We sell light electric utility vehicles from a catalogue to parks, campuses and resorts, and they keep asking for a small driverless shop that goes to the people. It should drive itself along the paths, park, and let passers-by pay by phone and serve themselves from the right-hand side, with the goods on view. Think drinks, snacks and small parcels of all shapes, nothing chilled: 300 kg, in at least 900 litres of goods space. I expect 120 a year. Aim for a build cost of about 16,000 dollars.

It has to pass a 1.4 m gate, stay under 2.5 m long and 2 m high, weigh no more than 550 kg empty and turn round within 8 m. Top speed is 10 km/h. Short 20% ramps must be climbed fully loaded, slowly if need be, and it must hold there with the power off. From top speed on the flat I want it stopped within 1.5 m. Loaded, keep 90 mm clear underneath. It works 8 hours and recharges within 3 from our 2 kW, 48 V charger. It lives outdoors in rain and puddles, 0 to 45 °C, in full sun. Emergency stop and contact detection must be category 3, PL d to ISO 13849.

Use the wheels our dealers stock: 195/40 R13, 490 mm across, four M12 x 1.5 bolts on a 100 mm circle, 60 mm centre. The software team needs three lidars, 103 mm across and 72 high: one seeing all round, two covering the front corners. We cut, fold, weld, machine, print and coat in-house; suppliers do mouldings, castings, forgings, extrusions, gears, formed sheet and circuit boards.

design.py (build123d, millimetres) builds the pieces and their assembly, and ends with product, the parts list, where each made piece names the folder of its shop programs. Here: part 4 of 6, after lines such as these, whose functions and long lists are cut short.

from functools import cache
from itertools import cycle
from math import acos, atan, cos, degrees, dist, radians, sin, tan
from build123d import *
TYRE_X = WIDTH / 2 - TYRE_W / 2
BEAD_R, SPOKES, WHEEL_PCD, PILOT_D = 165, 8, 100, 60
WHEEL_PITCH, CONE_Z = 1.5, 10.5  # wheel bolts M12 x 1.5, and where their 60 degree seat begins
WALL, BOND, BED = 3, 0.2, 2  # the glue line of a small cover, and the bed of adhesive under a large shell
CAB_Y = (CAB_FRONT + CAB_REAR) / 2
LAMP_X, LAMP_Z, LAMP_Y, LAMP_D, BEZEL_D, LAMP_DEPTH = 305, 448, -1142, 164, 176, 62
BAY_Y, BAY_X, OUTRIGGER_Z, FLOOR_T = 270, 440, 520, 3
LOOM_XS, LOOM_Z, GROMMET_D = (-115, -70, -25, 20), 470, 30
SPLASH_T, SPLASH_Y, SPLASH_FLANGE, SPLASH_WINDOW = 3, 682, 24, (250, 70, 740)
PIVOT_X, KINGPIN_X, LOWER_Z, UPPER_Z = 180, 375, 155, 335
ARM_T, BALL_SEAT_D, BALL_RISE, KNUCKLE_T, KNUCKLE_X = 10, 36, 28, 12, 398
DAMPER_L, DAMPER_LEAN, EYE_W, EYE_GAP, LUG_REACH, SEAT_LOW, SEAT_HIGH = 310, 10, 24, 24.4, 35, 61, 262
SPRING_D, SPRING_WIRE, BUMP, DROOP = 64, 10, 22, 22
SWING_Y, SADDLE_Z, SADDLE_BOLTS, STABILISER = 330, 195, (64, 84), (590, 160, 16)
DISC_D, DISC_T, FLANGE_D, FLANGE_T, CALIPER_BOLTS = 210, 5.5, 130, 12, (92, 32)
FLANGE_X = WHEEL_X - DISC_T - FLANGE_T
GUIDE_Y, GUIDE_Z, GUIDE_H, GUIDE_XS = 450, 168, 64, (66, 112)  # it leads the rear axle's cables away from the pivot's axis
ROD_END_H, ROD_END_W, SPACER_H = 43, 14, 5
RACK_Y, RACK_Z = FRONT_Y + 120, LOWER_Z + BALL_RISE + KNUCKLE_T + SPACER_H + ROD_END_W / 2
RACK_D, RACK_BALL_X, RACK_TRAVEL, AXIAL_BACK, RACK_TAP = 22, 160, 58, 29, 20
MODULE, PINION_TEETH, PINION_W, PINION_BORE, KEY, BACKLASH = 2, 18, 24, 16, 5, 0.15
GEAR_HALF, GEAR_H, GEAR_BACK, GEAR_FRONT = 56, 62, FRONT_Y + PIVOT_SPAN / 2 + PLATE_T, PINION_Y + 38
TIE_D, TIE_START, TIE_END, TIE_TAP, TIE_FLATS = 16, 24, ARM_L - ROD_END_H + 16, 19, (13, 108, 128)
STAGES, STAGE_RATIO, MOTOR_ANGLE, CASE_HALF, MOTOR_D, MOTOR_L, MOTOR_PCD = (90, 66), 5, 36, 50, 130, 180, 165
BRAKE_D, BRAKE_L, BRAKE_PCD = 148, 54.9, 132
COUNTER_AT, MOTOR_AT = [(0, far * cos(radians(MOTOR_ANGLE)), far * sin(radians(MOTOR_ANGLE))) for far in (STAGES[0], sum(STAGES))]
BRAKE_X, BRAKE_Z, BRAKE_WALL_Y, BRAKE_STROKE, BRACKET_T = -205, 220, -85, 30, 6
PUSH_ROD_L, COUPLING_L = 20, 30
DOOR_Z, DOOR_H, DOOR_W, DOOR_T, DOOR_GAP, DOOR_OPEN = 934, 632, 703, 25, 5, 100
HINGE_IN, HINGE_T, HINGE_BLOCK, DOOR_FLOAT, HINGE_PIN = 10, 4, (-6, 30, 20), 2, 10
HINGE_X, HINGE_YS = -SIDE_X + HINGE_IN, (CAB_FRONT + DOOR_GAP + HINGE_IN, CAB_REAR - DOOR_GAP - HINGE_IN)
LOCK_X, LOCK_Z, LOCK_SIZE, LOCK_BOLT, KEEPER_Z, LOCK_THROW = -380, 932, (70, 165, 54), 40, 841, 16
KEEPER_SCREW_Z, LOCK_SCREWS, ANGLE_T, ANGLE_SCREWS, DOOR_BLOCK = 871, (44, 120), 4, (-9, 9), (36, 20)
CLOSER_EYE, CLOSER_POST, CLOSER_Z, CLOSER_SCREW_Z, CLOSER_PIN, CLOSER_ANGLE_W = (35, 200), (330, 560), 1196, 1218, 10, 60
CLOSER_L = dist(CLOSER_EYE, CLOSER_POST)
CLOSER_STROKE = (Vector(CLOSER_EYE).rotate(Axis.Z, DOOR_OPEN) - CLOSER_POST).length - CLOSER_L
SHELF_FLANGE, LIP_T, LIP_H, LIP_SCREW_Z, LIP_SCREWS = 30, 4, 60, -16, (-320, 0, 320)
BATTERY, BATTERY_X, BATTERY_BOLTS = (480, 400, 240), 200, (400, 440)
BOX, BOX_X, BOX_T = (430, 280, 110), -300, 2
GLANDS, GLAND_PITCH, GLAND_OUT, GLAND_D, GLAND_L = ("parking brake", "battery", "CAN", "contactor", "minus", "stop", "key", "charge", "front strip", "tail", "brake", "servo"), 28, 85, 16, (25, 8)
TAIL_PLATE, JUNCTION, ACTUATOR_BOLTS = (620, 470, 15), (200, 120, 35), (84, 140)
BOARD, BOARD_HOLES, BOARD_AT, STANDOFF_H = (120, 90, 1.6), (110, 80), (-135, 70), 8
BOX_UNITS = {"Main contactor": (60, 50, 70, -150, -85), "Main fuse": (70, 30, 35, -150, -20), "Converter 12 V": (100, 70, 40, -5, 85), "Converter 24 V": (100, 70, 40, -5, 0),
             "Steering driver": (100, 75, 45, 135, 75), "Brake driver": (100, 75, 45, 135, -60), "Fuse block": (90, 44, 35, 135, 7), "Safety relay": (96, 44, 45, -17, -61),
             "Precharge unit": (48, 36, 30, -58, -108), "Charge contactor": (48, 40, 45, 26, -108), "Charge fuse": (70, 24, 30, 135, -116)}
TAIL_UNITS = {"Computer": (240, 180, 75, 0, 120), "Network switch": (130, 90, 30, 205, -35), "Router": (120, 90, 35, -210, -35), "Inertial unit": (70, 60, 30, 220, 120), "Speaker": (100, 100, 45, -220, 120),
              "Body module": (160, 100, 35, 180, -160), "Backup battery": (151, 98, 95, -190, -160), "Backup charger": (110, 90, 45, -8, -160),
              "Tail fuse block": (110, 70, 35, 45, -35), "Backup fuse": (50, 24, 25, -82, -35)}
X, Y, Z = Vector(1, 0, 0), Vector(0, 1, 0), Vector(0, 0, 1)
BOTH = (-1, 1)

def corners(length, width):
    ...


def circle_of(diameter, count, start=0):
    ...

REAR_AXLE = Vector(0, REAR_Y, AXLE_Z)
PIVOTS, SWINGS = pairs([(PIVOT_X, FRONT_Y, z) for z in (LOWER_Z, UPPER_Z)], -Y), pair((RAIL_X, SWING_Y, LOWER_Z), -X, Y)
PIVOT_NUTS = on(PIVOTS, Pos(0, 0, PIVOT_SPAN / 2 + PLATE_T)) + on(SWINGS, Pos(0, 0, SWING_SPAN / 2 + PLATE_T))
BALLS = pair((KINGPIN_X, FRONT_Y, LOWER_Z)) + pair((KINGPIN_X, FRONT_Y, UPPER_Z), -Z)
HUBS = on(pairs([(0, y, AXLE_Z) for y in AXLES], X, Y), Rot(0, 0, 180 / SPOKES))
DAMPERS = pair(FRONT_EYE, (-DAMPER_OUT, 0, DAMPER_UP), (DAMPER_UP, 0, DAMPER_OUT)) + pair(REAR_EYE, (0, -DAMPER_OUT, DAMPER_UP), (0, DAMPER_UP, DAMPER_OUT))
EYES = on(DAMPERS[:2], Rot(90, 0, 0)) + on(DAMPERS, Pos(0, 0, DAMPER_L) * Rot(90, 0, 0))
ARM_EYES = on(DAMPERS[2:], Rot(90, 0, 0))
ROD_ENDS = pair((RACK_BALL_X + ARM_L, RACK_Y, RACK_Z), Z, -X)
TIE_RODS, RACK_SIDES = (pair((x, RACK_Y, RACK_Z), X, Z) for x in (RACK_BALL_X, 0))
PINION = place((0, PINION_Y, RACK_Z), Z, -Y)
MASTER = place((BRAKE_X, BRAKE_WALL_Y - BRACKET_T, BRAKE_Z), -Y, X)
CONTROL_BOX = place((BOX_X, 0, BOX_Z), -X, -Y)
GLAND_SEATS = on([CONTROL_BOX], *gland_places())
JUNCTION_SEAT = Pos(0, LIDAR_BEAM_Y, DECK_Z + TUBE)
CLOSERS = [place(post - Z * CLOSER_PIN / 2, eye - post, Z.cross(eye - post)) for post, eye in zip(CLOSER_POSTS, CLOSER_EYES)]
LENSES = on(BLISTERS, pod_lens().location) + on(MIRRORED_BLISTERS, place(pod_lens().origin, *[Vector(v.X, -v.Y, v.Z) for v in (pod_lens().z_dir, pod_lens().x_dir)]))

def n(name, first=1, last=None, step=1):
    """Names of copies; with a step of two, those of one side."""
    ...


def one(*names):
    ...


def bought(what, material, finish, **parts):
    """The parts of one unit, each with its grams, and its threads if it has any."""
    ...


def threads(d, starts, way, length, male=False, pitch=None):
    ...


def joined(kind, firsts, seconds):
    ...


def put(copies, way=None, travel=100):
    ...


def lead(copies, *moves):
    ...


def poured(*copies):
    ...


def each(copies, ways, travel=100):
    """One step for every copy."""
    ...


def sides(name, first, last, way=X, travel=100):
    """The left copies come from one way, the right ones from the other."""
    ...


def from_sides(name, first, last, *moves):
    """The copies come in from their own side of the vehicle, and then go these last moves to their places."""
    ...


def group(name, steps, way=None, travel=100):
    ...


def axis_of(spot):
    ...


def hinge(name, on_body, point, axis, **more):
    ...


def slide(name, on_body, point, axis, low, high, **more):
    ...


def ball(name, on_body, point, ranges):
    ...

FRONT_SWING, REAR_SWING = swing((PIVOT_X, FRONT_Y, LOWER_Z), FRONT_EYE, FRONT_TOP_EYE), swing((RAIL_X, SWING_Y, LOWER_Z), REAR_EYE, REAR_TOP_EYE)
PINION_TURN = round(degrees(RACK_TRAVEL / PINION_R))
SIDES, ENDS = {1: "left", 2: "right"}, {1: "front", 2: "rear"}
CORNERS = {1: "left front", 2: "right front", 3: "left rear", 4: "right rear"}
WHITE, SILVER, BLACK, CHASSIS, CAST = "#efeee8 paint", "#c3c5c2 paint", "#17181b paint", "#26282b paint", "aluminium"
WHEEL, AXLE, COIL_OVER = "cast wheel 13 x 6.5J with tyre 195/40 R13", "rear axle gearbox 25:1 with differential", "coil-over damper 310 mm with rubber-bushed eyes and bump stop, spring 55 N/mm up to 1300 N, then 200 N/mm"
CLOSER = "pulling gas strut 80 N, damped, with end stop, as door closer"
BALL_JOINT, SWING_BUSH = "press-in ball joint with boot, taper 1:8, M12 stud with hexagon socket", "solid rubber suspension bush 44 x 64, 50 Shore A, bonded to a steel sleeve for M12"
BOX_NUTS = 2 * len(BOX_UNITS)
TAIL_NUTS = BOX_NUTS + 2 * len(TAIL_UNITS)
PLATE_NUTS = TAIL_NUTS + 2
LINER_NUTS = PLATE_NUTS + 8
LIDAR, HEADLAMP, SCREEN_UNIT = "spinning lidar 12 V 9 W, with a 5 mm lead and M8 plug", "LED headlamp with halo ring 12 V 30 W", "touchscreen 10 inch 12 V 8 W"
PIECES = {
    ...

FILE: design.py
    **bought("nylon cable bush, a grommet for a 20 hole", "PA6", "black plastic", Cable_bush=2),
    **bought("nylon cable bush, a grommet for a 16 hole", "PA6", "black plastic", Lidar_bush=1.3),
    **bought("parallel key DIN 6885 B 5 x 5 x 22", "steel", "steel", Key=4),
    **bought("internal circlip DIN 472 55 x 2", "spring steel", "blackened steel", Circlip=9),
    **bought("shoulder screw ISO 7379 6 x 10, M5", "steel", "blackened steel", Hinge_screw=(6, threads(5, [(0, 0, -HINGE_PIN)], -Z, 9.5, True))),
    **bought("shoulder screw ISO 7379 8 x 10, M6", "steel", "blackened steel", Closer_screw=(11, threads(6, [(0, 0, -CLOSER_PIN)], -Z, 11, True))),
    **bought(CLOSER, "steel", "black paint", Closer_body=300, Closer_rod=120),
    **bought("polyurethane top-hat suspension bush 19 x 26 x 32, 90 Shore A, greased", "TPU", "black rubber", Pivot_bush=11),
    **bought(SWING_BUSH, "rubber NR", "black rubber", Swing_bush=80), **bought(SWING_BUSH, "steel", "zinc steel", Swing_sleeve=75),
    **bought("flanged bronze bush 22 x 28 x 20", "sintered bronze", "bronze", Rack_bush=40),
    **bought("flanged bronze bush 6 x 8 x 5", "sintered bronze", "bronze", Door_bush=1),
    **bought("sealed double-row wheel bearing 30 x 55 x 32", "bearing steel", "steel", Bearing_inner_ring=120, Bearing_outer_ring=170),
    **bought(BALL_JOINT, "steel", "blackened steel", Ball_joint_housing=150, Ball_joint_stud=(100, threads(12, [(0, 0, BALL_RISE + KNUCKLE_T - 1)], Z, 20, True))),
    **bought(BALL_JOINT, "rubber CR", "black rubber", Ball_joint_boot=3),
    **bought("axial ball joint for a steering rack, M12 and M10, 29 from stop face to ball", "steel", "blackened steel", Axial_joint=(140, threads(12, [(0, 0, -AXIAL_BACK)], -Z, 16, True)),
             Axial_joint_stud=(50, threads(10, [(0, 0, TIE_START)], Z, 15, True))),
    **bought("steering rack bellows 36 x 14.5 x 165, 15 folds, tapered from 50 to 40 across, for 60 of travel each way", "rubber CR", "black rubber", Bellows=50),
    **bought("stepless ear clamp 39 x 7", "stainless steel", "stainless steel", Bellows_clip=5), **bought("spring band clip 18 x 7", "spring steel", "blackened steel", Neck_clip=3),
    **bought("female rod end M10", "steel", "zinc steel", Rod_end=(60, threads(10, [(ROD_END_H, 0, 0)], -X, 20)), Rod_end_ball=16),
    **bought(COIL_OVER, "steel", "blackened steel", Damper_body=900, Damper_rod=500), **bought(COIL_OVER, "spring steel", "#b3261e paint", Road_spring=950),
    **bought(COIL_OVER, "rubber NR", "black rubber", Bump_stop=5),
    **bought(WHEEL, "rubber", "#2b2a28 rubber", Tyre=6200), **bought(WHEEL, CAST, BLACK, Rim=3200), **bought(WHEEL, CAST, "aluminium", Wheel_centre=1900),
    **bought(AXLE, CAST, "aluminium", Axle_housing=(14000, threads(8, [Vector(MOTOR_AT) + (CASE_HALF, y, z) for y, z in circle_of(MOTOR_PCD, 4, 45)], -X, 14))),
    **bought(AXLE, "steel", "steel", Differential=3500, Countershaft=900, Input_shaft=300, Half_shaft=(3200, threads(12, [(x, y, FLANGE_X) for x, y in circle_of(WHEEL_PCD, 4)], Z, FLANGE_T, pitch=WHEEL_PITCH))),
    **bought("permanent-magnet motor 48 V 3 kW with encoder", CAST, "aluminium", Motor_stator=(9500, threads(6, [(x, y, MOTOR_L) for x, y in circle_of(BRAKE_PCD, 3, 90)], -Z, 16)), Motor_rotor=4000),
    **bought("spring-applied holding brake 46 N m, 12 V 40 W, 148 x 54.9, with hand release that springs shut when let go, screw-in lever 150 mm with pull strap 1.2 m, and release switch 5 A, IP65", "steel", "blackened steel", Parking_brake=3800, Parking_brake_disc=415),
    **bought("floating hydraulic brake caliper, 30 mm piston, with pads", CAST, CHASSIS, Caliper=(900, threads(8, [(KNUCKLE_X + KNUCKLE_T, -CALIPER_BOLTS[0], way * CALIPER_BOLTS[1]) for way in BOTH], X, 18))),
    **bought("electric cylinder 24 V 300 W, 2 kN", CAST, "aluminium", Brake_actuator=2800, Brake_actuator_rod=(220, threads(8, [(0, 0, PUSH_ROD_L)], -Z, 16))),
    **bought("floating rod coupling M8, 2.5 kN, for 1 mm and 5 degrees out of line", "steel", "zinc steel", Rod_coupling=(75, threads(8, [(0, 0, 0)], -Z, 12, True) + threads(8, [(0, 0, COUPLING_L)], -Z, 14))),
    **bought("tandem master cylinder 19 mm with reservoir", CAST, "aluminium", Master_cylinder=(650, threads(8, [(-30, 0, 0), (30, 0, 0)], Z, 12)),
             Master_piston=(120, threads(8, [(0, 0, PUSH_ROD_L + COUPLING_L + BRAKE_WALL_Y - BRACKET_T)], -Z, 12, True))),
    **bought("worm gear servo 48 V 300 W with absolute encoder", CAST, "aluminium", Steering_servo=4200, Steering_servo_shaft=(700, threads(6, [(0, 0, 0.5 - (PINION_W + GEAR_H) / 2)], Z, 14))),
    **bought("sealed IP67 LiFePO4 battery 51.2 V 100 Ah with protection board and thermistors", "steel", "#2f4f7a paint", Battery=(50000, threads(8, [(x, y, 0) for x, y in corners(*BATTERY_BOLTS)], Z, 12))),
    **bought("motor controller 48 V 200 A with safe torque off, IP67", CAST, "aluminium", Motor_controller=2000),
    **bought("contactor 48 V 200 A with mirror contact, coil 12 V", "PA6", "black plastic", Main_contactor=430),
    **bought("precharge relay 60 V with resistor 33 ohm 50 W, coil 12 V", CAST, "aluminium", Precharge_unit=90),
    **bought("contactor 60 V 50 A, coil 12 V", "PA6", "black plastic", Charge_contactor=130), **bought("fuse 50 A in holder", "PA6", "black plastic", Charge_fuse=60),
    **bought("safety relay 12 V, category 3, PL d, for a two-channel stop button and two 8.2 kOhm strips, with monitored reset and four forcibly guided contacts 6 A", "PA6", "yellow plastic", Safety_relay=260),
    **bought("battery isolator switch 60 V 250 A with auxiliary contact and removable key, IP67", "PA6", "red plastic", Isolator=(190, threads(24, [(0, 0, -WALL)], Z, 15, True))),
    **bought("fuse 200 A in holder", "PA6", "black plastic", Main_fuse=120),
    **bought("fuse block 58 V with eight blade fuses", "PA6", "black plastic", Fuse_block=150),
    **bought("sealed fuse block 32 V with eight blade fuses, IP67", "PA6", "black plastic", Tail_fuse_block=220), **bought("fuse 25 A in sealed holder, IP67", "PA6", "black plastic", Backup_fuse=35),
    **bought("DC converter 48 V to 12 V 480 W", CAST, "aluminium", Converter_12_V=550),
    **bought("DC converter 48 V to 24 V 480 W", CAST, "aluminium", Converter_24_V=550),
    **bought("LiFePO4 backup battery 12.8 V 12 Ah, 24 A, with protection board and thermistor, IP65", "ABS", "black plastic", Backup_battery=1500),
    **bought("DC UPS 12 V 30 A with step-up LiFePO4 charger 14.4 V 3 A and switch input, IP65", CAST, "black anodised aluminium", Backup_charger=480),
    **bought("vent fan 12 V 3 W, 60 m3/h, with rain louvres and adhesive flange, IP55", "ABS", "white plastic", Vent_fan=140),
    **bought("sealed junction box with loom plugs, IP67", "PA6", "black plastic", Nose_junction=380),
    **bought("servo driver 48 V 20 A", CAST, "aluminium", Steering_driver=400),
    **bought("servo driver 24 V 20 A with emergency-move input", CAST, "aluminium", Brake_driver=400),
    **bought("fanless computer 12 V 120 W, IP65", CAST, "black anodised aluminium", Computer=4000),
    **bought("network switch 12 V 6 W, IP65", CAST, "black anodised aluminium", Network_switch=400),
    **bought("5G router 12 V 8 W, IP65", CAST, "black anodised aluminium", Router=450),
    **bought("inertial unit 12 V 2 W, IP65", CAST, "black anodised aluminium", Inertial_unit=150),
    **bought("active speaker 12 V 10 W, IP65", "ABS", "black plastic", Speaker=400),
    **bought("CAN input and output module 12 V, 16 fused outputs of 5 A and 2 LIN masters, IP65", CAST, "black anodised aluminium", Body_module=450),
    **bought("self-adhesive GNSS antenna with receiver 12 V 2 W", "ABS", "white plastic", Antenna=350),
    **bought(LIDAR, CAST, "aluminium", Lidar_base=(300, threads(6, [(0, 0, 0)], Z, 10)), Lidar_top=130), **bought(LIDAR, "PC", "#0d2a3c plastic", Lidar_window=400),
    **bought("stereo camera 12 V 5 W", CAST, "#55585c paint", Stereo_camera=300),
    **bought("fisheye camera 12 V 2 W", "PC", "black plastic", Surround_camera=40),
    **bought("reversing camera 12 V 2 W", "PC", "black plastic", Rear_camera=30),
    **bought("goods camera 12 V 2 W", "PC", "black plastic", Goods_camera=45),
    **bought("ultrasonic sensor 12 V with LIN bus address, IP67, with adhesive collar", "PBT", "#a9adb0 plastic", Sonar=15),
    **bought(HEADLAMP, CAST, "#2a2c3a paint", Headlamp=(950, threads(5, [(0, y, -LAMP_DEPTH) for y in (-50, 50)], Z, 12))), **bought(HEADLAMP, "PC", "#d9d2ff plastic", Halo_ring=60),
    **bought("LED indicator 12 V 2 W", "PC", "#d98a14 plastic", Indicator=45),
    **bought("LED tail lamp 12 V 3 W", "PC", "#b01818 plastic", Tail_lamp=90), **bought("LED reversing lamp 12 V 3 W", "PC", "white plastic", Reversing_lamp=45),
    **bought("LED light strip 12 V 6 W", "PC", "white plastic", Light_strip=90),
    **bought("emergency stop button 22 mm, 40 mm head, twist release, 2 NC in sealed blocks, IP65", "PA6", "red plastic", Stop_button=(56, threads(22, [(0, 0, 0)], -Z, 16, True))),
    **bought("key switch 22 mm, off, on and sprung reset, IP65", "PA6", "black plastic", Key_switch=(56, threads(22, [(0, 0, 0)], -Z, 16, True))),
    **bought("ring nut M22 x 1.5", "PA6", "black plastic", Switch_nut=(3, threads(22, [(0, 0, -WALL)], -Z, 6))),
    **bought("ring nut M24 x 1", "PA6", "black plastic", Socket_nut=(3, threads(24, [(0, 0, -WALL)], -Z, 6))),
    **bought("charging socket 60 V 40 A with cap and two pins for the charger's auxiliary 12 V", "PA6", "black plastic", Charging_socket=(70, threads(24, [(0, 0, 0)], -Z, 40, True))),
    **bought("safety contact strip 54 x 44, 1010 long, normally open with 8.2 kOhm end resistor", "rubber EPDM", "#303236 rubber", Front_contact_strip=900),
    **bought("safety contact strip 54 x 44, 920 long, normally open with 8.2 kOhm end resistor", "rubber EPDM", "#303236 rubber", Rear_contact_strip=820),
    **bought(SCREEN_UNIT, "ABS", "black plastic", Screen_frame=700), **bought(SCREEN_UNIT, "glass", "#1c2a26 plastic", Screen_glass=200),
    **bought("bolt lock with gear motor 12 V 8 W, door contact and hand release", "steel", WHITE, Lock_case=(850, threads(4, [(x, y, 0) for x, y in corners(*LOCK_SCREWS)[:2]], Z, 14)), Lock_bolt=45),
    **bought("toughened glass 4 mm", "glass", "clear", Pane=2670),
    **bought("self-adhesive magnetic door gasket 10 x 4.6, as on coolers", "rubber EPDM", "dark grey rubber", Door_gasket=190),
    **bought("self-adhesive foam sealing strip 10 x 2.4", "foam", "dark grey foam", Hatch_gasket=8),
    **bought("self-adhesive foam sealing strip 15 x 3.5", "foam", "dark grey foam", Nose_seal=8),
    **bought("double-sided acrylic foam tape 2 mm", "foam", "black foam", Cheek_tape=110),
    **bought("coated cover glass 26 x 32 x 3", "glass", "clear", Lens_pane=6),
    **bought("glass-fibre tape 40 wide in methacrylate resin", "resin", "grey plastic", Tail_strap=110),
    **{name: part for name, grams in (("Band bed", 750), ("Panel bed", 650), ("Eave bed", 140), ("Rear roof bed", 60), ("Cabinet bed", 450))
       for part in bought(f"polyurethane adhesive sealant for the {name.lower()}", "rubber", "black rubber", bed=grams).values()},
    **bought("double-sided glazing tape 12 x 2", "foam", "black foam", Glazing_tape=25),
    **bought("flush door pull with finger lip, fitted from behind", "ABS", "#6d7074 plastic", Door_pull=32),
    **bought("self-adhesive foam sealing strip 10 x 3", "foam", "dark grey foam", Box_gasket=8),
    **bought("open grommet for a 30 hole in 2 mm sheet", "rubber", "black rubber", Grommet=5),
    **bought("membrane grommet for a 28 hole in 1 mm sheet", "rubber", "black rubber", Ceiling_grommet=5),
}

BODIES = {"frame": one("Main rail"),
          "rear swing": n("Swing tube", 1, 2) + n("Swing bush", 1, 2) + n("Trailing arm", 1, 4) + n("Axle saddle", 1, 2) + n("Saddle bolt", 1, 8) + n("Long eye bolt", 1, 2) + n("Eye nut", 7, 8)
          + n("Motor bolt", 1, 4) + n("Parking brake screw", 1, 3) + n("Caliper", 3, 4) + n("Caliper bolt", 5, 8) + n("Grommet", 9, 10)
          + one("Stabiliser bar", "Cable guide", "Axle housing", "Motor stator", "Parking brake"),
          "differential": one("Differential"), "countershaft": one("Countershaft"), "rotor": one("Input shaft", "Motor rotor", "Parking brake disc"),
          "steering": one("Pinion", "Key", "Pinion washer", "Pinion bolt", "Steering servo shaft"),
          "rack": one("Rack") + n("Axial joint", 1, 2),
          "brake": one("Brake actuator rod", "Rod coupling", "Master piston")}
# The front wishbones take up the twist of the road. The rear axle rolls only about 1 degree each way, which moves its two bushes 3; the joint shows its rise and fall
JOINTS = [hinge("rear swing", "frame", (0, SWING_Y, LOWER_Z), X, range=REAR_SWING),
          hinge("differential", "rear swing", REAR_AXLE, X), hinge("countershaft", "rear swing", REAR_AXLE + COUNTER_AT, X), hinge("rotor", "rear swing", REAR_AXLE + MOTOR_AT, X),
          hinge("steering", "frame", PINION.position, Z, range=[-PINION_TURN, PINION_TURN]),
          slide("rack", "frame", (0, RACK_Y, RACK_Z), X, -RACK_TRAVEL, RACK_TRAVEL),
          slide("brake", "frame", MASTER.position, -Y, 0, BRAKE_STROKE)]
LOOPS, SPRINGS, STOPS, ARMS = [], [], [], one("Steering arm", "Mirrored steering arm")
for k, side in SIDES.items():
    up, joint = axis_of(PIVOTS[0]) * (3 - 2 * k), ("Ball joint housing", "Ball joint clip", "Ball joint boot")
    BODIES[f"{side} lower arm"] = n("Pivot tube", k) + n("Pivot bush", 2 * k - 1, 2 * k) + n("Eye lug", k, 4, 2) + [f"{name}-{k}" for name in ("Lower wishbone", "Eye bolt", "Eye nut", *joint)]
    BODIES[f"{side} upper arm"] = n("Pivot tube", k + 2) + n("Pivot bush", 2 * k + 3, 2 * k + 4) + n("Upper wishbone", k) + [f"{name}-{k + 2}" for name in joint]
    BODIES[f"{side} knuckle"] = ([copy for name in ("Ball joint stud", "Ball joint washer", "Ball joint nut", "Caliper bolt", "Rod end spacer") for copy in n(name, k, 4, 2)] + [ARMS[k - 1]]
                                 + [f"{name}-{k}" for name in ("Knuckle web", "Knuckle ear", "Rod end ball", "Stub axle", "Bearing inner ring", "Axle washer", "Axle nut", "Caliper", "Steering arm screw")])
    BODIES[f"{side} tie rod"] = [f"{name}-{k}" for name in ("Tie rod", "Axial joint stud", "Rod end", "Jam nut", "Neck clip")]
    JOINTS += [hinge(f"{side} lower arm", "frame", PIVOTS[k - 1].position, up, range=FRONT_SWING), hinge(f"{side} upper arm", "frame", PIVOTS[k + 1].position, up, range=FRONT_SWING),
               ball(f"{side} knuckle", f"{side} lower arm", BALLS[k - 1].position, (13, 13, 34)), ball(f"{side} tie rod", "rack", TIE_RODS[k - 1].position, (13, 13, 13))]
    LOOPS += [{"between": [f"{side} upper arm", f"{side} knuckle"], "type": "ball", "at": list(BALLS[k + 1].position)},
              {"between": [f"{side} tie rod", f"{side} knuckle"], "type": "ball", "at": list(ROD_ENDS[k - 1].position)}]
for k, corner in CORNERS.items():
    strut, carrier, arm = DAMPERS[k - 1], *((f"{SIDES[k]} knuckle", f"{SIDES[k]} lower arm") if k < 3 else ("rear swing",) * 2)
    hub = [f"{name}-{k}" for name in ("Hub", "Bearing outer ring", "Circlip")] if k < 3 else n("Half shaft", k - 2)
    BODIES[f"{corner} wheel"] = hub + n("Wheel bolt", k, 16, 4) + [f"{name}-{k}" for name in ("Brake disc", "Tyre", "Rim", "Wheel centre")]
    BODIES[f"{corner} damper"], BODIES[f"{corner} damper rod"] = n("Damper body", k) + n("Road spring", k), n("Damper rod", k) + n("Bump stop", k)
    JOINTS += [hinge(f"{corner} wheel", carrier, (HUBS[k - 1] * Pos(0, 0, TYRE_X)).position, X), hinge(f"{corner} damper", arm, strut.position, Plane(strut).y_dir, range=[-20, 20]),
               slide(f"{corner} damper rod", f"{corner} damper", strut.position, axis_of(strut), -BUMP, DROOP)]
    LOOPS.append({"between": [f"{corner} damper rod", "frame"], "at": list((strut * Pos(0, 0, DAMPER_L)).position), "axis": list(Plane(strut).y_dir)})
    SPRINGS.append({"copy": f"Road spring-{k}", "from": [f"{corner} damper", list((strut * Pos(0, 0, SEAT_LOW)).position)], "to": [f"{corner} damper rod", list((strut * Pos(0, 0, SEAT_HIGH)).position)]})
for k, end in ENDS.items():
    closer = CLOSERS[k - 1]
    BODIES[f"{end} door"] = [f"{name}-{k}" for name in ("Door skin", "Door liner", "Glazing tape", "Pane", "Door pull", "Door gasket", "Lock keeper", "Closer angle", "Closer screw", "Closer nut")] + [
        copy for name in ("Hinge block", "Hinge screw", "Door block") for copy in n(name, 2 * k - 1, 2 * k)] + n("Angle screw", 4 * k - 3, 4 * k)
    BODIES[f"{end} lock"], BODIES[f"{end} closer"], BODIES[f"{end} closer rod"] = n("Lock bolt", k), n("Closer body", k), n("Closer rod", k)
    JOINTS += [slide(f"{end} lock", "frame", (LOCK_X, CAB_Y + (2 * k - 3) * LOCK_BOLT, LOCK_Z), Z, 0, LOCK_THROW),
               hinge(f"{end} door", "frame", (HINGE_X, HINGE_YS[k - 1], DOOR_Z), Z * (3 - 2 * k), range=[0, DOOR_OPEN], after={f"{end} lock": LOCK_THROW}, holds_by="hand"),
               hinge(f"{end} closer", "frame", closer.position, Z * (2 * k - 3), range=[0, 10]), slide(f"{end} closer rod", f"{end} closer", closer.position, axis_of(closer), 0, CLOSER_STROKE)]
    LOOPS.append({"between": [f"{end} closer rod", f"{end} door"], "at": list((closer * Pos(0, 0, CLOSER_L)).position), "axis": list(Z)})
    # The closer pulls the door shut with 8 N m, and its piston ends the door's swing.
    STOPS.append({"joint": f"{end} door", "at": DOOR_OPEN, "between": [f"Closer rod-{k}", f"Closer body-{k}"]})


def lip_fasteners(name, shelf, before=0):
    return n(name, before + len(LIP_SCREWS) * (shelf - 1) + 1, before + len(LIP_SCREWS) * shelf)


RAILS, BEAMS = n("Main rail", 1, 2), n("Bay beam") * 2 + n("Bay beam", 2) * 2
BLISTER_COPIES = n("Camera blister", 1, 2) + n("Mirrored camera blister", 1, 2)
JOINS = [
    # MAG fillet welds: frame, arms, knuckles, bumpers and cage
    *[join for rail in RAILS for join in joined("weld", n("Cross tube", 1, 4) + n("Bulkhead", 1, 2), [rail])],
    *joined("weld", n("Outrigger", 1, 4) + n("Inner post", 1, 4) + n("Bumper hanger", 1, 4) + n("Damper tower", 1, 4) + n("Eye lug", 5, 8) + n("Mount tab", 1, 10), RAILS),
    *joined("weld", n("Outer post", 1, 4), n("Outrigger", 1, 4)), *joined("weld", n("Outer post", 1, 4) + n("Inner post", 1, 4), BEAMS),
    *[join for k in (1, 2) for join in joined("weld", n("Bay stringer", 1, 4), n("Bay beam", k)) + joined("weld", n("Keel", 1, 2), n("Bulkhead", k))],
    *joined("weld", n("Keel", 1, 2), n("Bay beam")), *joined("weld", n("Swing lug", 1, 4), n("Bay beam", 2)),
    *joined("weld", n("Bay stringer", 1, 4) + n("Battery rail", 1, 2) + n("Box stand", 1, 2), one("Bay floor")), *joined("weld", n("Inner post", 3, 4), one("Controller plate")),
    *joined("weld", n("Lower wishbone", 1, 2) + n("Upper wishbone", 1, 2), n("Pivot tube", 1, 4)), *joined("weld", n("Eye lug", 1, 4), n("Lower wishbone", 1, 2)),
    *joined("weld", n("Knuckle ear", 1, 2) + ARMS + n("Stub axle", 1, 2), n("Knuckle web", 1, 2)),
    *[join for others in (n("Swing tube", 1, 2), n("Axle saddle", 1, 2), one("Stabiliser bar")) for join in joined("weld", n("Trailing arm", 1, 4), others)],
    *joined("weld", n("Trailing arm", 1, 2), one("Cable guide")),
    *joined("weld", n("Bumper stay", 1, 4), one("Front bumper core") * 2 + one("Rear bumper core") * 2),
    *[join for rail in ("Floor rail", "Cage rail") for join in joined("weld", n("Corner post", 1, 4) + n("Centre post", 1, 2), n(rail, 1, 2))],
    *[join for k in (1, 2) for join in joined("weld", n("Joist", 1, 5), n("Floor rail", k)) + joined("weld", n("Joist", 6, 9) + n("Roof joist", 1, 2), n("Cage rail", k))],
    *joined("weld", n("Sill strip", 1, 4), n("Floor rail", 2) * 2 + n("Cage rail", 2) * 2), *joined("weld", n("Sill strip", 1, 4), n("Corner post", 2, 4, 2)),
    *joined("weld", n("Mount pad", 1, 8, 2) + n("Mount pad", 2, 8, 2), n("Joist", 1, 4)), *joined("weld", n("Hinge bracket", 1, 4), n("Corner post", 2) * 2 + n("Corner post", 4) * 2),
    *joined("weld", n("Hanger sleeve", 1, 4), n("Bumper hanger", 1, 4)), *joined("weld", n("Loom plate", 1, 2), n("Cross tube", 2, 3)),
    *joined("weld", n("Closer post", 1, 2), n("Joist", 8, 9)), *joined("weld", n("Shelf rib", 1, 4), n("Shelf", 1, 4)),
    *joined("weld", n("Lidar plate", 1, 2) + n("Mount pad", 9, 10), one("Lidar beam")),
    # TIG welds: stitches on the computer plate, tight seams round the control box
    *joined("weld", one("Computer plate"), n("End liner", 2)), *joined("weld", n("Box end", 1, 2) + one("Box rim"), one("Control box")), *joined("weld", n("Box end", 1, 2), one("Box rim")),
    *joined("press", n("Pivot bush", 1, 8, 2) + n("Pivot bush", 2, 8, 2), n("Pivot tube", 1, 4)), *joined("press", n("Swing bush", 1, 2), n("Swing tube", 1, 2)),
    *joined("press", n("Ball joint housing", 1, 4), n("Lower wishbone", 1, 2) + n("Upper wishbone", 1, 2)),
    *joined("press", n("Bearing outer ring", 1, 2), n("Hub", 1, 2)), *joined("press", n("Rack bush", 1, 2), one("Gear housing")), *joined("press", n("Door bush", 1, 4), n("Hinge bracket", 1, 4)),
    *joined("press", n("Standoff", 1, 4) + n("Box nut", 1, 4) + n("Unit nut", 1, BOX_NUTS), one("Control box")), *joined("press", n("Lid standoff", 1, 6), one("Box rim")),
    *joined("press", n("Unit nut", BOX_NUTS + 1, LINER_NUTS), one("Computer plate") * (TAIL_NUTS - BOX_NUTS) + one("Controller plate") * 2 + n("End liner") * 4 + n("End liner", 2) * 4),
    *[join for k in range(1, 5) for join in joined("press", lip_fasteners("Unit nut", k, LINER_NUTS), n("Shelf", k))],
    *joined("press", n("Clinch nut", 1, 24), n("Panel lug", 1, 12) + n("Arch stand") * 2 + n("Arch stand", 2) * 2 + one("Arch hoop") * 4 + one("Bay floor") * 4),
    # The nylon bushes snap in by barbs that aren't drawn, and the rivet nuts are upset behind the wall
    *joined("press", n("Cable bush", 1, 3) + n("Lidar bush", 1, 2), one("Arch stand") + n("Lidar plate", 1, 2) + one("Surround") * 2),
    *joined("crimp", n("Rivet nut", 1, 16), n("Outer post", 1, 2) * 2 + n("Outer post", 3, 4) * 2 + one("Tail shell") * 8),
    *joined("crimp", n("Rivet nut", 17, 32), n("Inner post", 1, 2) * 2 + n("Inner post", 3, 4) * 2 + n("Floor rail", 1, 2) * 4),
    *joined("press", n("Bellows", 1, 2), one("Gear housing")), *joined("clamp", n("Bellows clip", 1, 2), n("Bellows", 1, 2)),
    *joined("snap", n("Circlip", 1, 2), n("Hub", 1, 2)), *joined("snap", n("Ball joint clip", 1, 4), n("Ball joint housing", 1, 4)),
    # Beds of polyurethane: the cabinet's panels in the cage, the layers of the nose, and the roof along its eaves and over the tail
    *joined("glue", one("Cabinet floor", "Partition") + n("End liner", 1, 2) + n("Corner post", 1, 4) + n("Centre post", 1, 2), one("Cabinet bed")),
    *joined("glue", one("Nose band", "Front fascia", "Surround"), one("Band bed")), *joined("glue", one("Surround", "Front panel"), one("Panel bed")),
    *joined("glue", n("Eave bed", 1, 2) + one("Rear roof bed"), one("Roof")), *joined("glue", n("Eave bed", 1, 2), n("Eave angle", 1, 2)),
    *joined("glue", one("Rear roof bed"), one("Tail shell")),
    # Methacrylate in a thin line, or a bought part's own tape: liners, doors, lugs and covers
    *joined("glue", n("Joist", 1, 5) + n("End liner", 1, 2) + one("Partition"), one("Cabinet floor")),
    *joined("glue", n("Cage rail", 1, 2) + one("Partition", "Left wall") + n("Header", 1, 2) + n("Goods camera", 1, 2), one("Ceiling")),
    *joined("glue", n("Corner post", 1, 3, 2) + one("Floor rail", "Cage rail", "Centre post", "Left wall"), one("Side liner")),
    *joined("glue", one("Left wall") + n("Header", 1, 2), one("Eave angle") + n("Eave angle", 2) * 2), *joined("glue", RAILS, one("Splash plate")),
    *joined("glue", n("Light strip", 1, 4), one("Partition", "End liner", "Partition") + n("End liner", 2)), *joined("glue", n("Door gasket", 1, 2), n("Door liner", 1, 2)),
    *joined("glue", [copy for name in ("Door liner", "Glazing tape", "Door pull") for copy in n(name, 1, 2)], n("Door skin", 1, 2)), *joined("glue", n("Pane", 1, 2), n("Glazing tape", 1, 2)),
    *joined("glue", n("Hinge block", 1, 4) + n("Door block", 1, 4), n("Door skin") * 2 + n("Door skin", 2) * 2), *joined("glue", one("Box gasket", "Antenna"), one("Box rim", "Head floor")),
    *joined("glue", n("Cheek tape", 1, 2) + n("Panel lug", 3, 6) + n("Indicator", 1, 2) + one("Nose seal"), one("Nose band")), *joined("glue", n("Cheek", 1, 2), n("Cheek tape", 1, 2)),
    *joined("glue", n("Panel lug", 1, 2) + n("Lamp bezel", 1, 2) + n("Sonar", 1, 4) + one("Left front flare", "Right front flare"), one("Front fascia")),
    *joined("glue", one("Surround", "Front panel", "Camera window") + n("Lens pane", 1, 2), one("Camera pod")), *joined("glue", n("Lidar cap", 1, 2) + one("Lidar shade"), n("Lidar top", 1, 3)),
    *joined("glue", n("Lidar stud", 1, 4), one("Left lidar bracket", "Right lidar bracket")),
    *joined("glue", n("Panel lug", 9, 12) + n("Vent fan", 1, 2) + n("Indicator", 3, 4) + one("Tail strap", "Hatch gasket", "Rear camera", "Reversing lamp"), one("Tail shell")),
    *joined("glue", n("Panel lug", 7, 8) + n("Sonar", 5, 6) + n("Tail lamp", 1, 2) + one("Tail strap", "Left rear flare", "Right rear flare"), one("Rear fascia")),
    *joined("glue", one("Screen hood") + BLISTER_COPIES + n("Arch leg", 1, 2), one("Roof")), *joined("glue", n("Arch leg", 1, 2), one("Arch head")),
    *joined("glue", one("Screen frame"), one("Screen hood")), *joined("glue", n("Surround camera", 1, 4), BLISTER_COPIES),
    *joined("glue", n("Skirt bracket", 1, 8) + n("Skirt hanger", 1, 8) + n("Sonar", 7, 14), n("Skirt", 1, 2)),
    *joined("glue", one("Front contact strip", "Rear contact strip"), one("Front bumper core", "Rear bumper core")),
]


def with_nuts(copy, nuts, side):
    """Clinch nuts are pressed into a piece before it is fitted."""
    return {"group": copy.lower(), "steps": [put([copy]), put(nuts, side, 15)]}


def nutted(copy, nuts, side, way, travel=100):
    return [with_nuts(copy, nuts, side), put(["@" + copy.lower()], way, travel)]


def frame_steps():
    return [put(n("Main rail")), put(n("Cross tube", 1, 4), -X), put(n("Main rail", 2), -X), *sides("Outrigger", 1, 4), put(n("Mount tab", 1, 10), Z), *sides("Damper tower", 1, 4),
            put(n("Eye lug", 5, 8) + n("Inner post", 1, 4) + n("Outer post", 1, 4), -Z), put(n("Bay beam", 1, 2), -Z), put(n("Bay stringer", 1, 4) + n("Keel", 1, 2), -Z),
            with_nuts("Bay floor-1", n("Clinch nut", 21, 24), -Z), lead(["@bay floor-1"], Z * 10, X * 1000), put(n("Battery rail", 1, 2), X, 600), put(n("Box stand", 1, 2), -X, 200),
            put(n("Swing lug", 1, 4) + n("Loom plate", 2), Y),
            *nutted("Controller plate-1", n("Unit nut", TAIL_NUTS + 1, PLATE_NUTS), -Y, Y), put(n("Loom plate"), -Y), put(n("Bulkhead", 1, 2), -Y, 700), put(n("Bumper hanger", 1, 4), -Z), put(n("Hanger sleeve", 1, 4), Y, 50),
            put(n("Rivet nut", 1, 4) + n("Rivet nut", 17, 20), -Y, 20), put(n("Rivet nut", 5, 8) + n("Rivet nut", 21, 24), Y, 20), put(n("Grommet", 1, 8), Y, 20),
            *from_sides("Bay liner", 1, 2, Y * -30), put(n("Liner screw", 1, 4), -Y, 30), *from_sides("Bay liner", 3, 4, Y * 30), put(n("Liner screw", 5, 8), Y, 30), put(one("Splash plate"), Z)]


def arm_steps(k, wishbone, lugs):
    out, joint = X * (1 if k % 2 else -1), axis_of(BALLS[k - 1])
    return [put(n("Pivot tube", k)), put(wishbone, out), *([put(lugs, Z)] if lugs else []), *each(n("Pivot bush", 2 * k - 1, 2 * k), (-Y, Y)), put(n("Pivot sleeve", k), Y, 200),
            put(n("Ball joint housing", k) + n("Ball joint stud", k) + n("Ball joint boot", k), -joint), put(n("Ball joint clip", k), joint)]


def strut_parts(k):
    return [f"{name}-{k}" for name in ("Damper body", "Damper rod", "Road spring", "Bump stop")]

def front_corner(k):
    side, out, strut = SIDES[k], X * (3 - 2 * k), axis_of(DAMPERS[k - 1])
    knuckle = [put(n("Knuckle web", k)), put(n("Stub axle", k), out), put(n("Knuckle ear", k) + [ARMS[k - 1]], -out)]
    hub = [put(n("Hub", k)), put(n("Bearing inner ring", k) + n("Bearing outer ring", k), -out), put(n("Circlip", k), -out)]
    return group(f"{side} corner", [
        *group(f"{side} knuckle", knuckle), *group(f"{side} hub", hub, out), put(n("Axle washer", k), out), put(n("Axle nut", k), out),
        put(n("Brake disc", k), out), put(n("Caliper", k), -Y), put(n("Caliper bolt", k, 4, 2), -out),
        *group(f"{side} lower arm", arm_steps(k, n("Lower wishbone", k), n("Eye lug", k, 4, 2)), -Z), put(n("Ball joint washer", k), Z, 20), put(n("Ball joint nut", k), Z, 20),
        *group(f"{side} upper arm", arm_steps(k + 2, n("Upper wishbone", k), []), Z), put(n("Ball joint washer", k + 2), -Z, 20), put(n("Ball joint nut", k + 2), -Z, 20),
        put(strut_parts(k), strut, 300), put(n("Eye bolt", k), axis_of(EYES[k - 1]), 60), put(n("Eye nut", k), -axis_of(EYES[k - 1]), 30)], out, 400)


def tie_rod_steps(k):
    out = X * (3 - 2 * k)
    return [put(n("Axial joint", k) + n("Axial joint stud", k), out), put(n("Tie rod", k), out),
            *group(f"{SIDES[k]} bellows", [put(n("Bellows", k)), put(n("Bellows clip", k), -out, 20)], out, 300), put(n("Neck clip", k), out, 200), put(n("Jam nut", k), out), put(n("Rod end", k) + n("Rod end ball", k), out)]


def steering_steps():
    servo = [put(one("Steering servo", "Steering servo shaft")), put(one("Key"), -Y, 20), put(one("Pinion"), -Z), put(one("Pinion washer"), -Z), put(one("Pinion bolt"), -Z)]
    gear = [put(one("Gear housing")), *sides("Rack bush", 1, 2), put(one("Rack"), X, 300), *group("servo", servo, Z), put(n("Servo screw", 1, 4), Z), *tie_rod_steps(1), *tie_rod_steps(2)]
    return [{"group": "steering gear", "steps": gear}, lead(["@steering gear"], Y * 10, Z * 30, X * 1000), put(n("Gear bolt", 1, 4), -Y, 30)]


def union_steps():
    return [put(n("Hose union", 1, 2), -Y, 30), *from_sides("Union nut", 1, 2, Y * 20), put(n("Hose union", 3, 4), Y, 30), put(n("Union nut", 3, 4), -Y, 20)]


def rod_end_steps():
    return [put(n("Rod end spacer", 1, 2), Y, 40), put(n("Rod end spacer", 3, 4), Z, 30), put(n("Steering arm screw", 1, 2), Z, 50)]


def rear_steps():
    arms = [put(one("Stabiliser bar")), *sides("Trailing arm", 1, 2), *sides("Trailing arm", 3, 4), *sides("Swing tube", 1, 2), put(n("Axle saddle", 1, 2), Z), put(one("Cable guide"), Z), put(n("Grommet", 9, 10), -Y, 20),
            *[put(n("Swing bush", k) + n("Swing sleeve", k), X * (3 - 2 * k)) for k in SIDES]]
    axle = [put(one("Axle housing", "Differential", "Countershaft", "Input shaft") + n("Half shaft", 1, 2)), *group("trailing arms", arms, -Z), put(n("Saddle bolt", 1, 8), Z, 40),
            put(one("Motor stator", "Motor rotor"), X, 60), put(n("Motor bolt", 1, 4), X, 40), put(one("Parking brake", "Parking brake disc"), X, 60), put(n("Parking brake screw", 1, 3), X, 70),
            *sides("Brake disc", 3, 4), put(n("Caliper", 3, 4), -Y), *sides("Caliper bolt", 5, 8, -X, 40),
            *[put(strut_parts(k), axis_of(DAMPERS[k - 1])) for k in (3, 4)],
            *each(n("Long eye bolt", 1, 2), map(axis_of, ARM_EYES), 70), *each(n("Eye nut", 7, 8), [-axis_of(eye) for eye in ARM_EYES], 30)]
    return group("rear axle", axle, -Z, 500)


def pinning_steps():
    return [put(n("Pivot shim", 1, 4) + n("Pivot shim", 9, 12), -Z, 60), *[put(n("Pivot shim", 3 + 2 * k, 4 + 2 * k), X * (3 - 2 * k), 50) for k in SIDES],
            lead(n("Pivot bolt", 1, 2), Y * 202, Z * -200), *[lead(n("Pivot bolt", k + 2), Y * 202, X * (3 - 2 * k) * 500) for k in SIDES],
            *sides("Swing bolt", 1, 2, X, 102), *[step for name in ("Pivot washer", "Pivot nut") for step in each(n(name, 1, 6), map(axis_of, PIVOT_NUTS), 30)],
            *each(n("Eye bolt", 3, 6), map(axis_of, EYES[2:]), 55), *each(n("Eye nut", 3, 6), [-axis_of(eye) for eye in EYES[2:]], 20)]


def bay_steps():
    brake = [put(one("Brake bracket")), put(one("Master cylinder", "Master piston"), -Y), put(n("Master cylinder bolt", 1, 2), Y, 30), put(one("Rod coupling"), Y, 30),
             put(one("Brake actuator", "Brake actuator rod"), Y, 30)]
    box = [put(one("Control box")), put(n("Standoff", 1, 4) + n("Unit nut", 1, BOX_NUTS), X, 20), put(n("Box nut", 1, 4), Z, 20), put(n("Box end", 1, 2), -X, 150), *nutted("Box rim-1", n("Lid standoff", 1, 6), X, -X),
           put(one(*BOX_UNITS, "Controller board"), -X, 150), put(n("Unit screw", 1, BOX_NUTS) + n("Board screw", 1, 4), -X, 150),
           put(n("Cable gland", 1, len(GLANDS)) + one("Box drain"), -Z, 30), put(n("Gland nut", 1, len(GLANDS) + 1), Z, 10), put(one("Box gasket"), -X), put(one("Control box lid"), -X), put(n("Lid screw", 1, 6), -X, 20)]
    return [{"group": "brake unit", "steps": brake}, lead(["@brake unit"], Z * 100, X * -400), lead(n("Actuator screw", 1, 4), Z * 150, X * -400),
            *group("control box", box, -X, 300), put(n("Box screw", 1, 4), -Z, 150),
            put(one("Battery"), X, 600), put(n("Battery bolt", 1, 4), -Z, 30), put(one("Motor controller"), Y, 30), put(n("Unit screw", TAIL_NUTS + 1, PLATE_NUTS), Y, 30)]


def door_steps(k):
    two = lambda name: n(name, 2 * k - 1, 2 * k)
    leaf = [put(n("Door skin", k)), put(two("Hinge block") + two("Door block") + n("Glazing tape", k), X), put(n("Pane", k), X), put(n("Door pull", k), X), put(n("Door liner", k), X),
            put(n("Door gasket", k) + n("Lock keeper", k) + n("Closer angle", k), X), put(n("Angle screw", 4 * k - 3, 4 * k), X, 30)]
    return [*group(f"{ENDS[k]} door", leaf, -X, 150), *each(two("Hinge screw"), (-Z, Z), 25),
            put(n("Closer body", k) + n("Closer rod", k), -Z, 30), put(n("Closer screw", k, 4, 2), -Z, 30), put(n("Closer nut", k), Z, 15)]


def cabinet_steps():
    cage = [put(n("Floor rail")), put(n("Joist", 1, 5), -X), put(n("Floor rail", 2), -X), put(n("Mount pad", 1, 8), -Z), put(n("Corner post", 1, 4) + n("Centre post", 1, 2), Z), put(n("Cage rail", 1, 2), Z),
            put(n("Joist", 6, 9) + n("Roof joist", 1, 2), Z), put(n("Closer post", 1, 2), -Z), put(n("Sill strip", 1, 4), -X), put(n("Hinge bracket", 1, 4), -X), put(n("Rivet nut", 25, 32), -Z, 20)]
    shelf = lambda k, way: group(f"shelf {k}", [put(n("Shelf", k)), put(n("Shelf rib", k), -Z), put(lip_fasteners("Unit nut", k, LINER_NUTS), X, 15), put(n("Shelf lip", k), -X),
                                                put(lip_fasteners("Lip screw", k), -X, 20)], way, 900)
    front = [put(n("End liner")), put(n("Unit nut", PLATE_NUTS + 1, PLATE_NUTS + 4), -Y, 15), put(n("Light strip", 2), Y)]
    rear = [put(n("End liner", 2)), put(n("Unit nut", PLATE_NUTS + 5, LINER_NUTS), Y, 15), *nutted("Computer plate-1", n("Unit nut", BOX_NUTS + 1, TAIL_NUTS), -Y, Y),
            put(one(*TAIL_UNITS), Y), put(n("Unit screw", BOX_NUTS + 1, TAIL_NUTS), Y), put(n("Light strip", 4), -Y)]
    return group("cabinet", [
        *group("cage", cage), put(one("Cabinet floor"), Y, 1500), put(n("Floor drain", 1, 2), Z, 40), put(one("Partition"), Z, 800), *each(n("Light strip", 1, 3, 2), (-Y, Y)),
        *shelf(1, -Y), *shelf(2, -Y), put(n("Shelf bolt", 1, 4), -Y, 30), *shelf(3, Y), *shelf(4, Y), put(n("Shelf nut", 1, 4), Y, 30),
        *each(n("Door bush", 1, 4), (Z, -Z), 20), *door_steps(1), *door_steps(2),
        put(n("Lock case") + n("Lock bolt"), Z, 150), put(n("Lock case", 2) + n("Lock bolt", 2), Z, 150), put(n("Lock screw", 1, 2), -Y), put(n("Lock screw", 3, 4), Y),
        *group("front wall", front, -Y, 200), lead(n("Shelf screw", 1, 4), Y * 200, X * 800), *group("rear wall", rear, Y, 200), lead(n("Shelf screw", 5, 8), Y * -200, X * 800), poured("Cabinet bed-1"),
        *group("ceiling", [put(one("Ceiling")), put(n("Goods camera", 1, 2), -Z), put(n("Ceiling grommet", 1, 2), Z)], Z), put(n("Header", 1, 2), -X)], Z, 300)


def lug_steps(first, way):
    return [step for k in range(first, first + 6) for step in nutted(f"Panel lug-{k}", n("Clinch nut", k), -way, way)]


def lidar(k):
    return n("Lidar base", k) + n("Lidar window", k) + n("Lidar top", k)


def nose_steps(skin):
    """The nose goes on after the roof, and comes off for service with its bumper, eight screws and two plugs."""
    out = lambda name: [axis_of(spot) for spot in skin[name]]
    beam = [put(one("Lidar beam")), *sides("Lidar plate", 1, 2), put(n("Mount pad", 9, 10), Y), *sides("Cable bush", 2, 3, -X),
            put(one("Nose junction"), Z), put(n("Unit screw", PLATE_NUTS + 1, PLATE_NUTS + 2), Z, 30)]
    corner = lambda k, bracket: group(f"{SIDES[k]} lidar", [put(one(bracket)), put(n("Lidar stud", k, 4, 2), X * (2 * k - 3)), put(lidar(k), Z),
                                                            put(n("Lidar washer", k), -Z), put(n("Lidar screw", k), -Z), put(n("Lidar cap", k), Z)], X * (3 - 2 * k))
    lamp = lambda k: group(f"{SIDES[k]} lamp", [put(n("Lamp bezel", k)), put(n("Headlamp", k) + n("Halo ring", k), -Y), put(n("Lamp screw", 2 * k - 1, 2 * k), Y)], -Y, 150)
    return group("nose", [
        put(one("Surround")), poured("Panel bed-1"), put(one("Front panel"), Y, 400), poured("Band bed-1"), put(one("Nose band"), -Y, 500), put(one("Front fascia"), -Y, 500),
        *each(n("Lidar bush", 1, 2), [-way for way in out("lidar cable")], 20), *group("lidar beam", beam, Y, 400), *lug_steps(1, Y), *sides("Cheek tape", 1, 2), *sides("Cheek", 1, 2),
        put(one("Left front flare"), X), put(one("Right front flare"), -X), *lamp(1), *lamp(2), *each(n("Sonar", 1, 4), out("front sonar")), *sides("Indicator", 1, 2),
        *corner(1, "Left lidar bracket"), *corner(2, "Right lidar bracket"), *sides("Stud screw", 1, 4, -X, 30),
        *group("camera pod", [put(one("Camera pod")), put(one("Camera window"), -Y), put(n("Lens pane", 1, 2), -Y)], -Y, 200),
        lead(one("Stereo camera"), Y * 6, Z * -15, Y * 350), put(n("Camera screw", 1, 2), Y, 150), put(one("Nose seal"), Z)], -Y, 600)


def tail_steps(skin):
    fitted = (("Sonar", 5, "rear sonar"), ("Tail lamp", 1, "tail lamp"), ("Stop button", 1, "stop"), ("Key switch", 1, "key"), ("Charging socket", 1, "socket"), ("Rear camera", 1, "rear camera"),
              ("Indicator", 3, "rear indicator"), ("Reversing lamp", 1, "reversing lamp"), ("Vent fan", 1, "fan"), ("Rivet nut", 9, "hatch screw"))
    return group("tail", [
        put(one("Tail shell")), put(one("Hatch gasket"), Y), poured("Tail strap-1"), put(one("Rear fascia"), Y, 300), *lug_steps(7, -Y), put(one("Left rear flare"), X), put(one("Right rear flare"), -X),
        *[put(n(name, first + k), axis_of(spot)) for name, first, place_name in fitted for k, spot in enumerate(skin[place_name])],
        *each(n("Switch nut", 1, 2), [-axis_of(*skin[name]) for name in ("stop", "key")]), put(one("Socket nut"), -axis_of(*skin["socket"])),
        put(one("Isolator"), -axis_of(*skin["isolator"])), put(n("Socket nut", 2), axis_of(*skin["isolator"]))], Y, 400)


def hatch_steps(skin):
    """The hatch goes on last, when the leads of roof, nose and tail are plugged in."""
    out = [axis_of(spot) for spot in skin["hatch screw"]]
    return [put(one("Rear panel"), Y), *each(n("Hatch washer", 1, 8), out, 30), *each(n("Hatch screw", 1, 8), out, 30)]


def roof_steps():
    arch = [put(one("Arch hoop")), put(n("Clinch nut", 17, 20), Z, 15), put(one("Head floor"), Z), put(one("Lidar post", "Antenna"), Z),
            put(one("Arch head"), Z, 160), put(lidar(3), Z), put(one("Post screw"), -Z, 150), put(one("Lidar shade"), Z)]
    stands = [step for k in (1, 2) for step in nutted(f"Arch stand-{k}", n("Clinch nut", 11 + 2 * k, 12 + 2 * k), Z, -Z, 200)]
    return [poured("Rear roof bed-1")] + group("roof", [
        put(one("Roof")), poured(*n("Eave bed", 1, 2)), put(n("Eave angle", 1, 2), -Z), *group("arch", arch, Z), *stands, put(n("Arch screw", 1, 4) + one("Cable bush"), -Z, 200), *each(n("Arch leg", 1, 2), (Z - Y, Z + Y), 300),
        put(one("Screen hood"), Z), put(one("Screen frame", "Screen glass"), -X), put(BLISTER_COPIES, Z), *each(n("Surround camera", 1, 4), map(axis_of, LENSES), 30)], Z, 300)


def outside_steps():
    skirt = lambda k, out: group(f"{SIDES[k]} skirt", [put(n("Skirt", k)), put(n("Skirt bracket", k, 8, 2) + n("Skirt hanger", k, 8, 2), -out), put(n("Sonar", 6 + k, 14, 2), out)], out, 200)
    bumper = lambda k, name, way: group(f"{ENDS[k]} bumper", [put(one(f"{name} bumper core")), put(n("Bumper stay", 2 * k - 1, 2 * k), -way), put(one(f"{name} contact strip"), way)], way, 200)
    hangers = [*from_sides("Hanger screw", 1, 2, Z * -120), put(n("Hanger screw", 3, 6), -Z, 600), *from_sides("Hanger screw", 7, 8, Z * -120)]
    wheels = [put(n("Tyre", k) + n("Rim", k) + n("Wheel centre", k), axis_of(HUBS[k - 1]), 300) for k in CORNERS]
    return [*skirt(1, X), *skirt(2, -X), put(n("Skirt screw", 1, 4), -Y, 30), put(n("Skirt screw", 5, 8), Y, 30), *hangers,
            *bumper(1, "Front", -Y), *bumper(2, "Rear", Y), put(n("Stay nut", 1, 2), Y, 30), put(n("Stay nut", 3, 4), -Y, 22), *wheels, *sides("Wheel bolt", 1, 16)]


def order(skin):
    """Looms and brake pipes go in with the groups that they serve, and the brakes are bled before the cabinet goes on"""
    # From the open left side; the second screw passes over the lip of the lower shelf
    lug_screws = lambda first, way: [lead(n("Lug screw", first + k), way * 50, Z * rise, X * 1000) for k, rise in enumerate((20, 110, 60, 60, -60, -60))]
    return [*group("frame", frame_steps()), *steering_steps(), *union_steps(), *bay_steps(), *front_corner(1), *front_corner(2), *rear_steps(), *pinning_steps(), *rod_end_steps(),
            *cabinet_steps(), *from_sides("Mount bolt", 1, 8, Z * -70), *tail_steps(skin), *lug_screws(7, -Y), *roof_steps(), lead(n("Stand screw", 1, 4), Z * -60, X * 700),
            *nose_steps(skin), *lug_screws(1, Y), put(n("Mount bolt", 9, 10), -Z, 600),
            put(one("Side liner"), X), put(one("Left wall"), X), *outside_steps(), *hatch_steps(skin)]


# ---------------------------------------------------------------- cables and pipes


def drawn(d, colour, *through):
    """Through these places, each with its body and its heading."""
    return {"d": d, "finish": f"{colour} rubber", "through": [[body, [round(v, 1) for v in point], [round(v, 3) for v in Vector(way).normalized()]] for body, point, way in through]}


def cable(d, colour, *stations):
    """Through these corners, each rounded; a body's name among them holds for the corners after it."""
    body, points = "frame", []
    for station in stations:
        if isinstance(station, str):
            body = station
        else:
            points.append((body, Vector(station)))
    legs = [b - a for (_, a), (_, b) in zip(points, points[1:])]
    bent = [False, *[a.get_angle(b) > 0.1 for a, b in zip(legs, legs[1:])], False]
    room = [0.96 * leg.length / max(1, start + end) for leg, start, end in zip(legs, bent, bent[1:])]
    through = [(*points[0], legs[0])]
    for k, ((body, corner), before, after) in enumerate(zip(points[1:], legs, legs[1:])):
        reach = min(55, *room[k:k + 2])
        through += [(body, corner - before.normalized() * reach, before), (body, corner + after.normalized() * reach, after)] if bent[k + 1] else [(body, corner, before)]
    return drawn(d, colour, *through, (*points[-1], legs[-1]))


def behind(spot, *depths):
    return [(spot * Pos(0, 0, -depth)).position for depth in depths]


def in_box(*points):
    return [(CONTROL_BOX * Pos(*point)).position for point in points]


def terminal(name, x, y):
    """On the top of a unit in the control box, from its middle."""
    *_, high, middle_x, middle_y = BOX_UNITS[name]
    return middle_x + x, middle_y + y, BOX_T + high


def plug(x, y):
    """The top of a plug on the controller board."""
    return BOARD_AT[0] + x, BOARD_AT[1] + y, STANDOFF_H + BOARD[2] + 12.4


def link(d, colour, start, end, out):
    """From one terminal to another, so far out from the box's back."""
    return cable(d, colour, *in_box(start, (*start[:2], out), (*end[:2], out), end))


def from_box(gland, start, *over):
    """From a terminal down through a gland of its own, and back under the box."""
    seat = GLAND_SEATS[GLANDS.index(gland)]
    low = (seat * Pos(0, 0, GLAND_L[0] + 32)).position
    return [*in_box(start, *[(x, y, GLAND_OUT) for x, y in over or [start[:2]]]), *behind(seat, GLAND_L[1], -GLAND_L[0]), low, Vector(BOX_X + 22, low.Y, low.Z)]


def to_loom(route, way, lane, aside=0, up=0):
    """Up behind the box, under the main rail, and out of the bay through a grommet of a loom plate."""
    (x, y, _), lane, level = route[-1], LOOM_XS[lane] + aside, LOOM_Z + up
    return [*route, (x, y, level), (lane, y, level), (lane, way * (BAY_Y + 60), level)]


def to_tail(x):
    """Back between the main rails, and up through the window of the splash plate."""
    window = SPLASH_WINDOW[2]
    return [(x, 440, 520), (x, window - 45, 520), (x, window + 20, 562)]


def to_guide(k, up=0):
    return ["rear swing", (GUIDE_XS[k], GUIDE_Y - 5, GUIDE_Z + up), (GUIDE_XS[k], GUIDE_Y + 5, GUIDE_Z + up), (GUIDE_XS[k], GUIDE_Y + 70, GUIDE_Z + up)]


def to_computer(x, y=845):
    """Back under the roof, and down the tail."""
    return [(x, 700, 1375), (x, y, 1375), (x, y, 1165)]


def to_module(x, z):
    """Back under the roof on the right, and down beside the computer plate."""
    return [(x - 330, 300, 1350), (x - 330, 820, 1350), (x - 330, 820, z), (-260, 820, z)]


def under_module(x, z=690):
    return [(x, 820, z), (x, 820, 745)]


def to_junction(x, y):
    """Down into the top of the nose's junction box."""
    return behind(JUNCTION_SEAT * Pos(x, y, JUNCTION[2]), -50, 0)


# 48 V: battery, 100 A and 200 A peak, through the 200 A fuse and the contactor to the motor controller; its minus runs through the isolator in the tail, behind which all minus leads meet (35 mm2).
#   The precharge unit bridges the contactor through 33 ohm (1.8 A at most); the board closes the contactor when the motor controller reports 90% of the battery's voltage.
#   The fuse block feeds the steering driver from behind the contactor (20 A), and the converters from ahead of it (15 A each, 2.5 mm2).
#   The socket charges at 40 A through the charge contactor and the 50 A fuse (10 mm2); its power pins are dead until that contactor closes.
# Charger's 12 V: two more pins of the socket, 1 A, fused on the board. Through a diode they feed the board's logic and the charge contactor's coil (0.25 A), so that a flat battery is charged with no supply on board.
#   They are also the pilot that keeps the main contactor open, and through the board's wake output they turn the converters and the UPS on, as the key switch does.
# 24 V: converter, 20 A, through the fuse block to the brake driver (2.5 mm2).
# 12 V: converter, 40 A, through the fuse block: board and safety relay; the UPS in the tail (6 mm2).
#   The UPS feeds the tail fuse block (6 mm2): computer and body module 15 A each (2.5 mm2); switch, router and each of the three lidars 2 A (0.5 mm2). The body module fuses each of its outputs.
#   The UPS charges the backup battery at 14.4 V, through a 25 A fuse at the battery; the isolator's auxiliary contact switches the UPS off.
#   If the main supply fails, the parking brake closes and the backup keeps computer, router, locks, tail lamps and all four indicators alive (12 A, 50 minutes).
# Motor and its encoder: motor controller. Servo and its encoder: steering driver. Electric cylinder: brake driver. All three are on the board's CAN bus.
# Lamps, indicators (left and right apart), locks, light strips, speaker and vent fans: body module. Sonars: its two LIN buses, one for the nose and one for sides and tail; it fires each in turn by its address.
# Cameras, screen, antenna and inertial unit: computer. Lidars: switch. The nose's leads plug into its junction box, and two trunks lead from there to the tail.
# The board switches the contactor (1 A), the parking brake (3.3 A), the precharge unit and the charge contactor.
#   Contactor and precharge are fed through the parking brake's release switch, which the board also reads: while the hand release is pulled, or sticks, the vehicle can't start, and reports it.
# Stop: the safety relay watches the button's two channels and each strip's resistor, on cores of their own. When it trips, it cuts the feed of contactor, precharge and parking brake, opens the
#   motor controller's safe torque off, and sends the brake driver to full pressure on all four wheels. Only the key resets it, and only while the contactor's mirror contact is closed.
def box_cables():
    side = lambda d, colour, *points: cable(d, colour, *in_box(*points))
    fuses = lambda x, y: terminal("Fuse block", x, y)
    return [
        side(10, "orange", (-165, -35, 20), (-165, -60, 20)), side(5, "red", (135, 29, 20), (135, 37.5, 20)), side(5, "red", (135, -15, 20), (135, -22.5, 20)),
        link(5, "red", terminal("Main fuse", 28, 8), fuses(-40, 14), 58), link(5, "red", terminal("Main contactor", 23, 15), fuses(35, -8), 103),
        link(5, "red", fuses(-15, 16), terminal("Converter 12 V", 40, -15), 67), link(5, "red", fuses(-20, -16), terminal("Converter 24 V", 40, -20), 62),
        link(5, "red", terminal("Converter 12 V", 20, -25), terminal("Safety relay", 32, 12), 68),
        link(4, "black", fuses(-8, 4), plug(-41, 37), 101), link(4, "black", plug(-39, -38), terminal("Main contactor", -26, 15), 94),
        link(4, "black", plug(40, 37), terminal("Steering driver", -30, 25), 63), link(4, "black", terminal("Steering driver", 42, -8), terminal("Brake driver", 42, 17), 66),
        # precharge
        link(4, "red", terminal("Main fuse", 30, -8), terminal("Precharge unit", -12, 10), 52), side(4, "red", (-82, -101, 20), (-120, -101, 20)), link(4, "black", plug(9, -38), terminal("Precharge unit", 14, 8), 66),
        # charging, the charger's 12 V and the wake line
        link(7, "orange", terminal("Main fuse", -5, 8), terminal("Charge fuse", 22, 4), 110), side(7, "orange", (100, -116, 18), (50, -116, 18)),
        link(4, "black", plug(33, -38), terminal("Charge contactor", -16, 14), 74), link(4, "black", terminal("Charge contactor", 16, 14), plug(9, 37), 92), link(4, "black", plug(14, 37), terminal("Converter 12 V", -40, 0), 55),
        # safety relay
        link(5, "black", terminal("Safety relay", -30, 14), plug(-21, 37), 78), link(4, "black", terminal("Safety relay", 42, -12), terminal("Brake driver", -40, -15), 62),
    ]
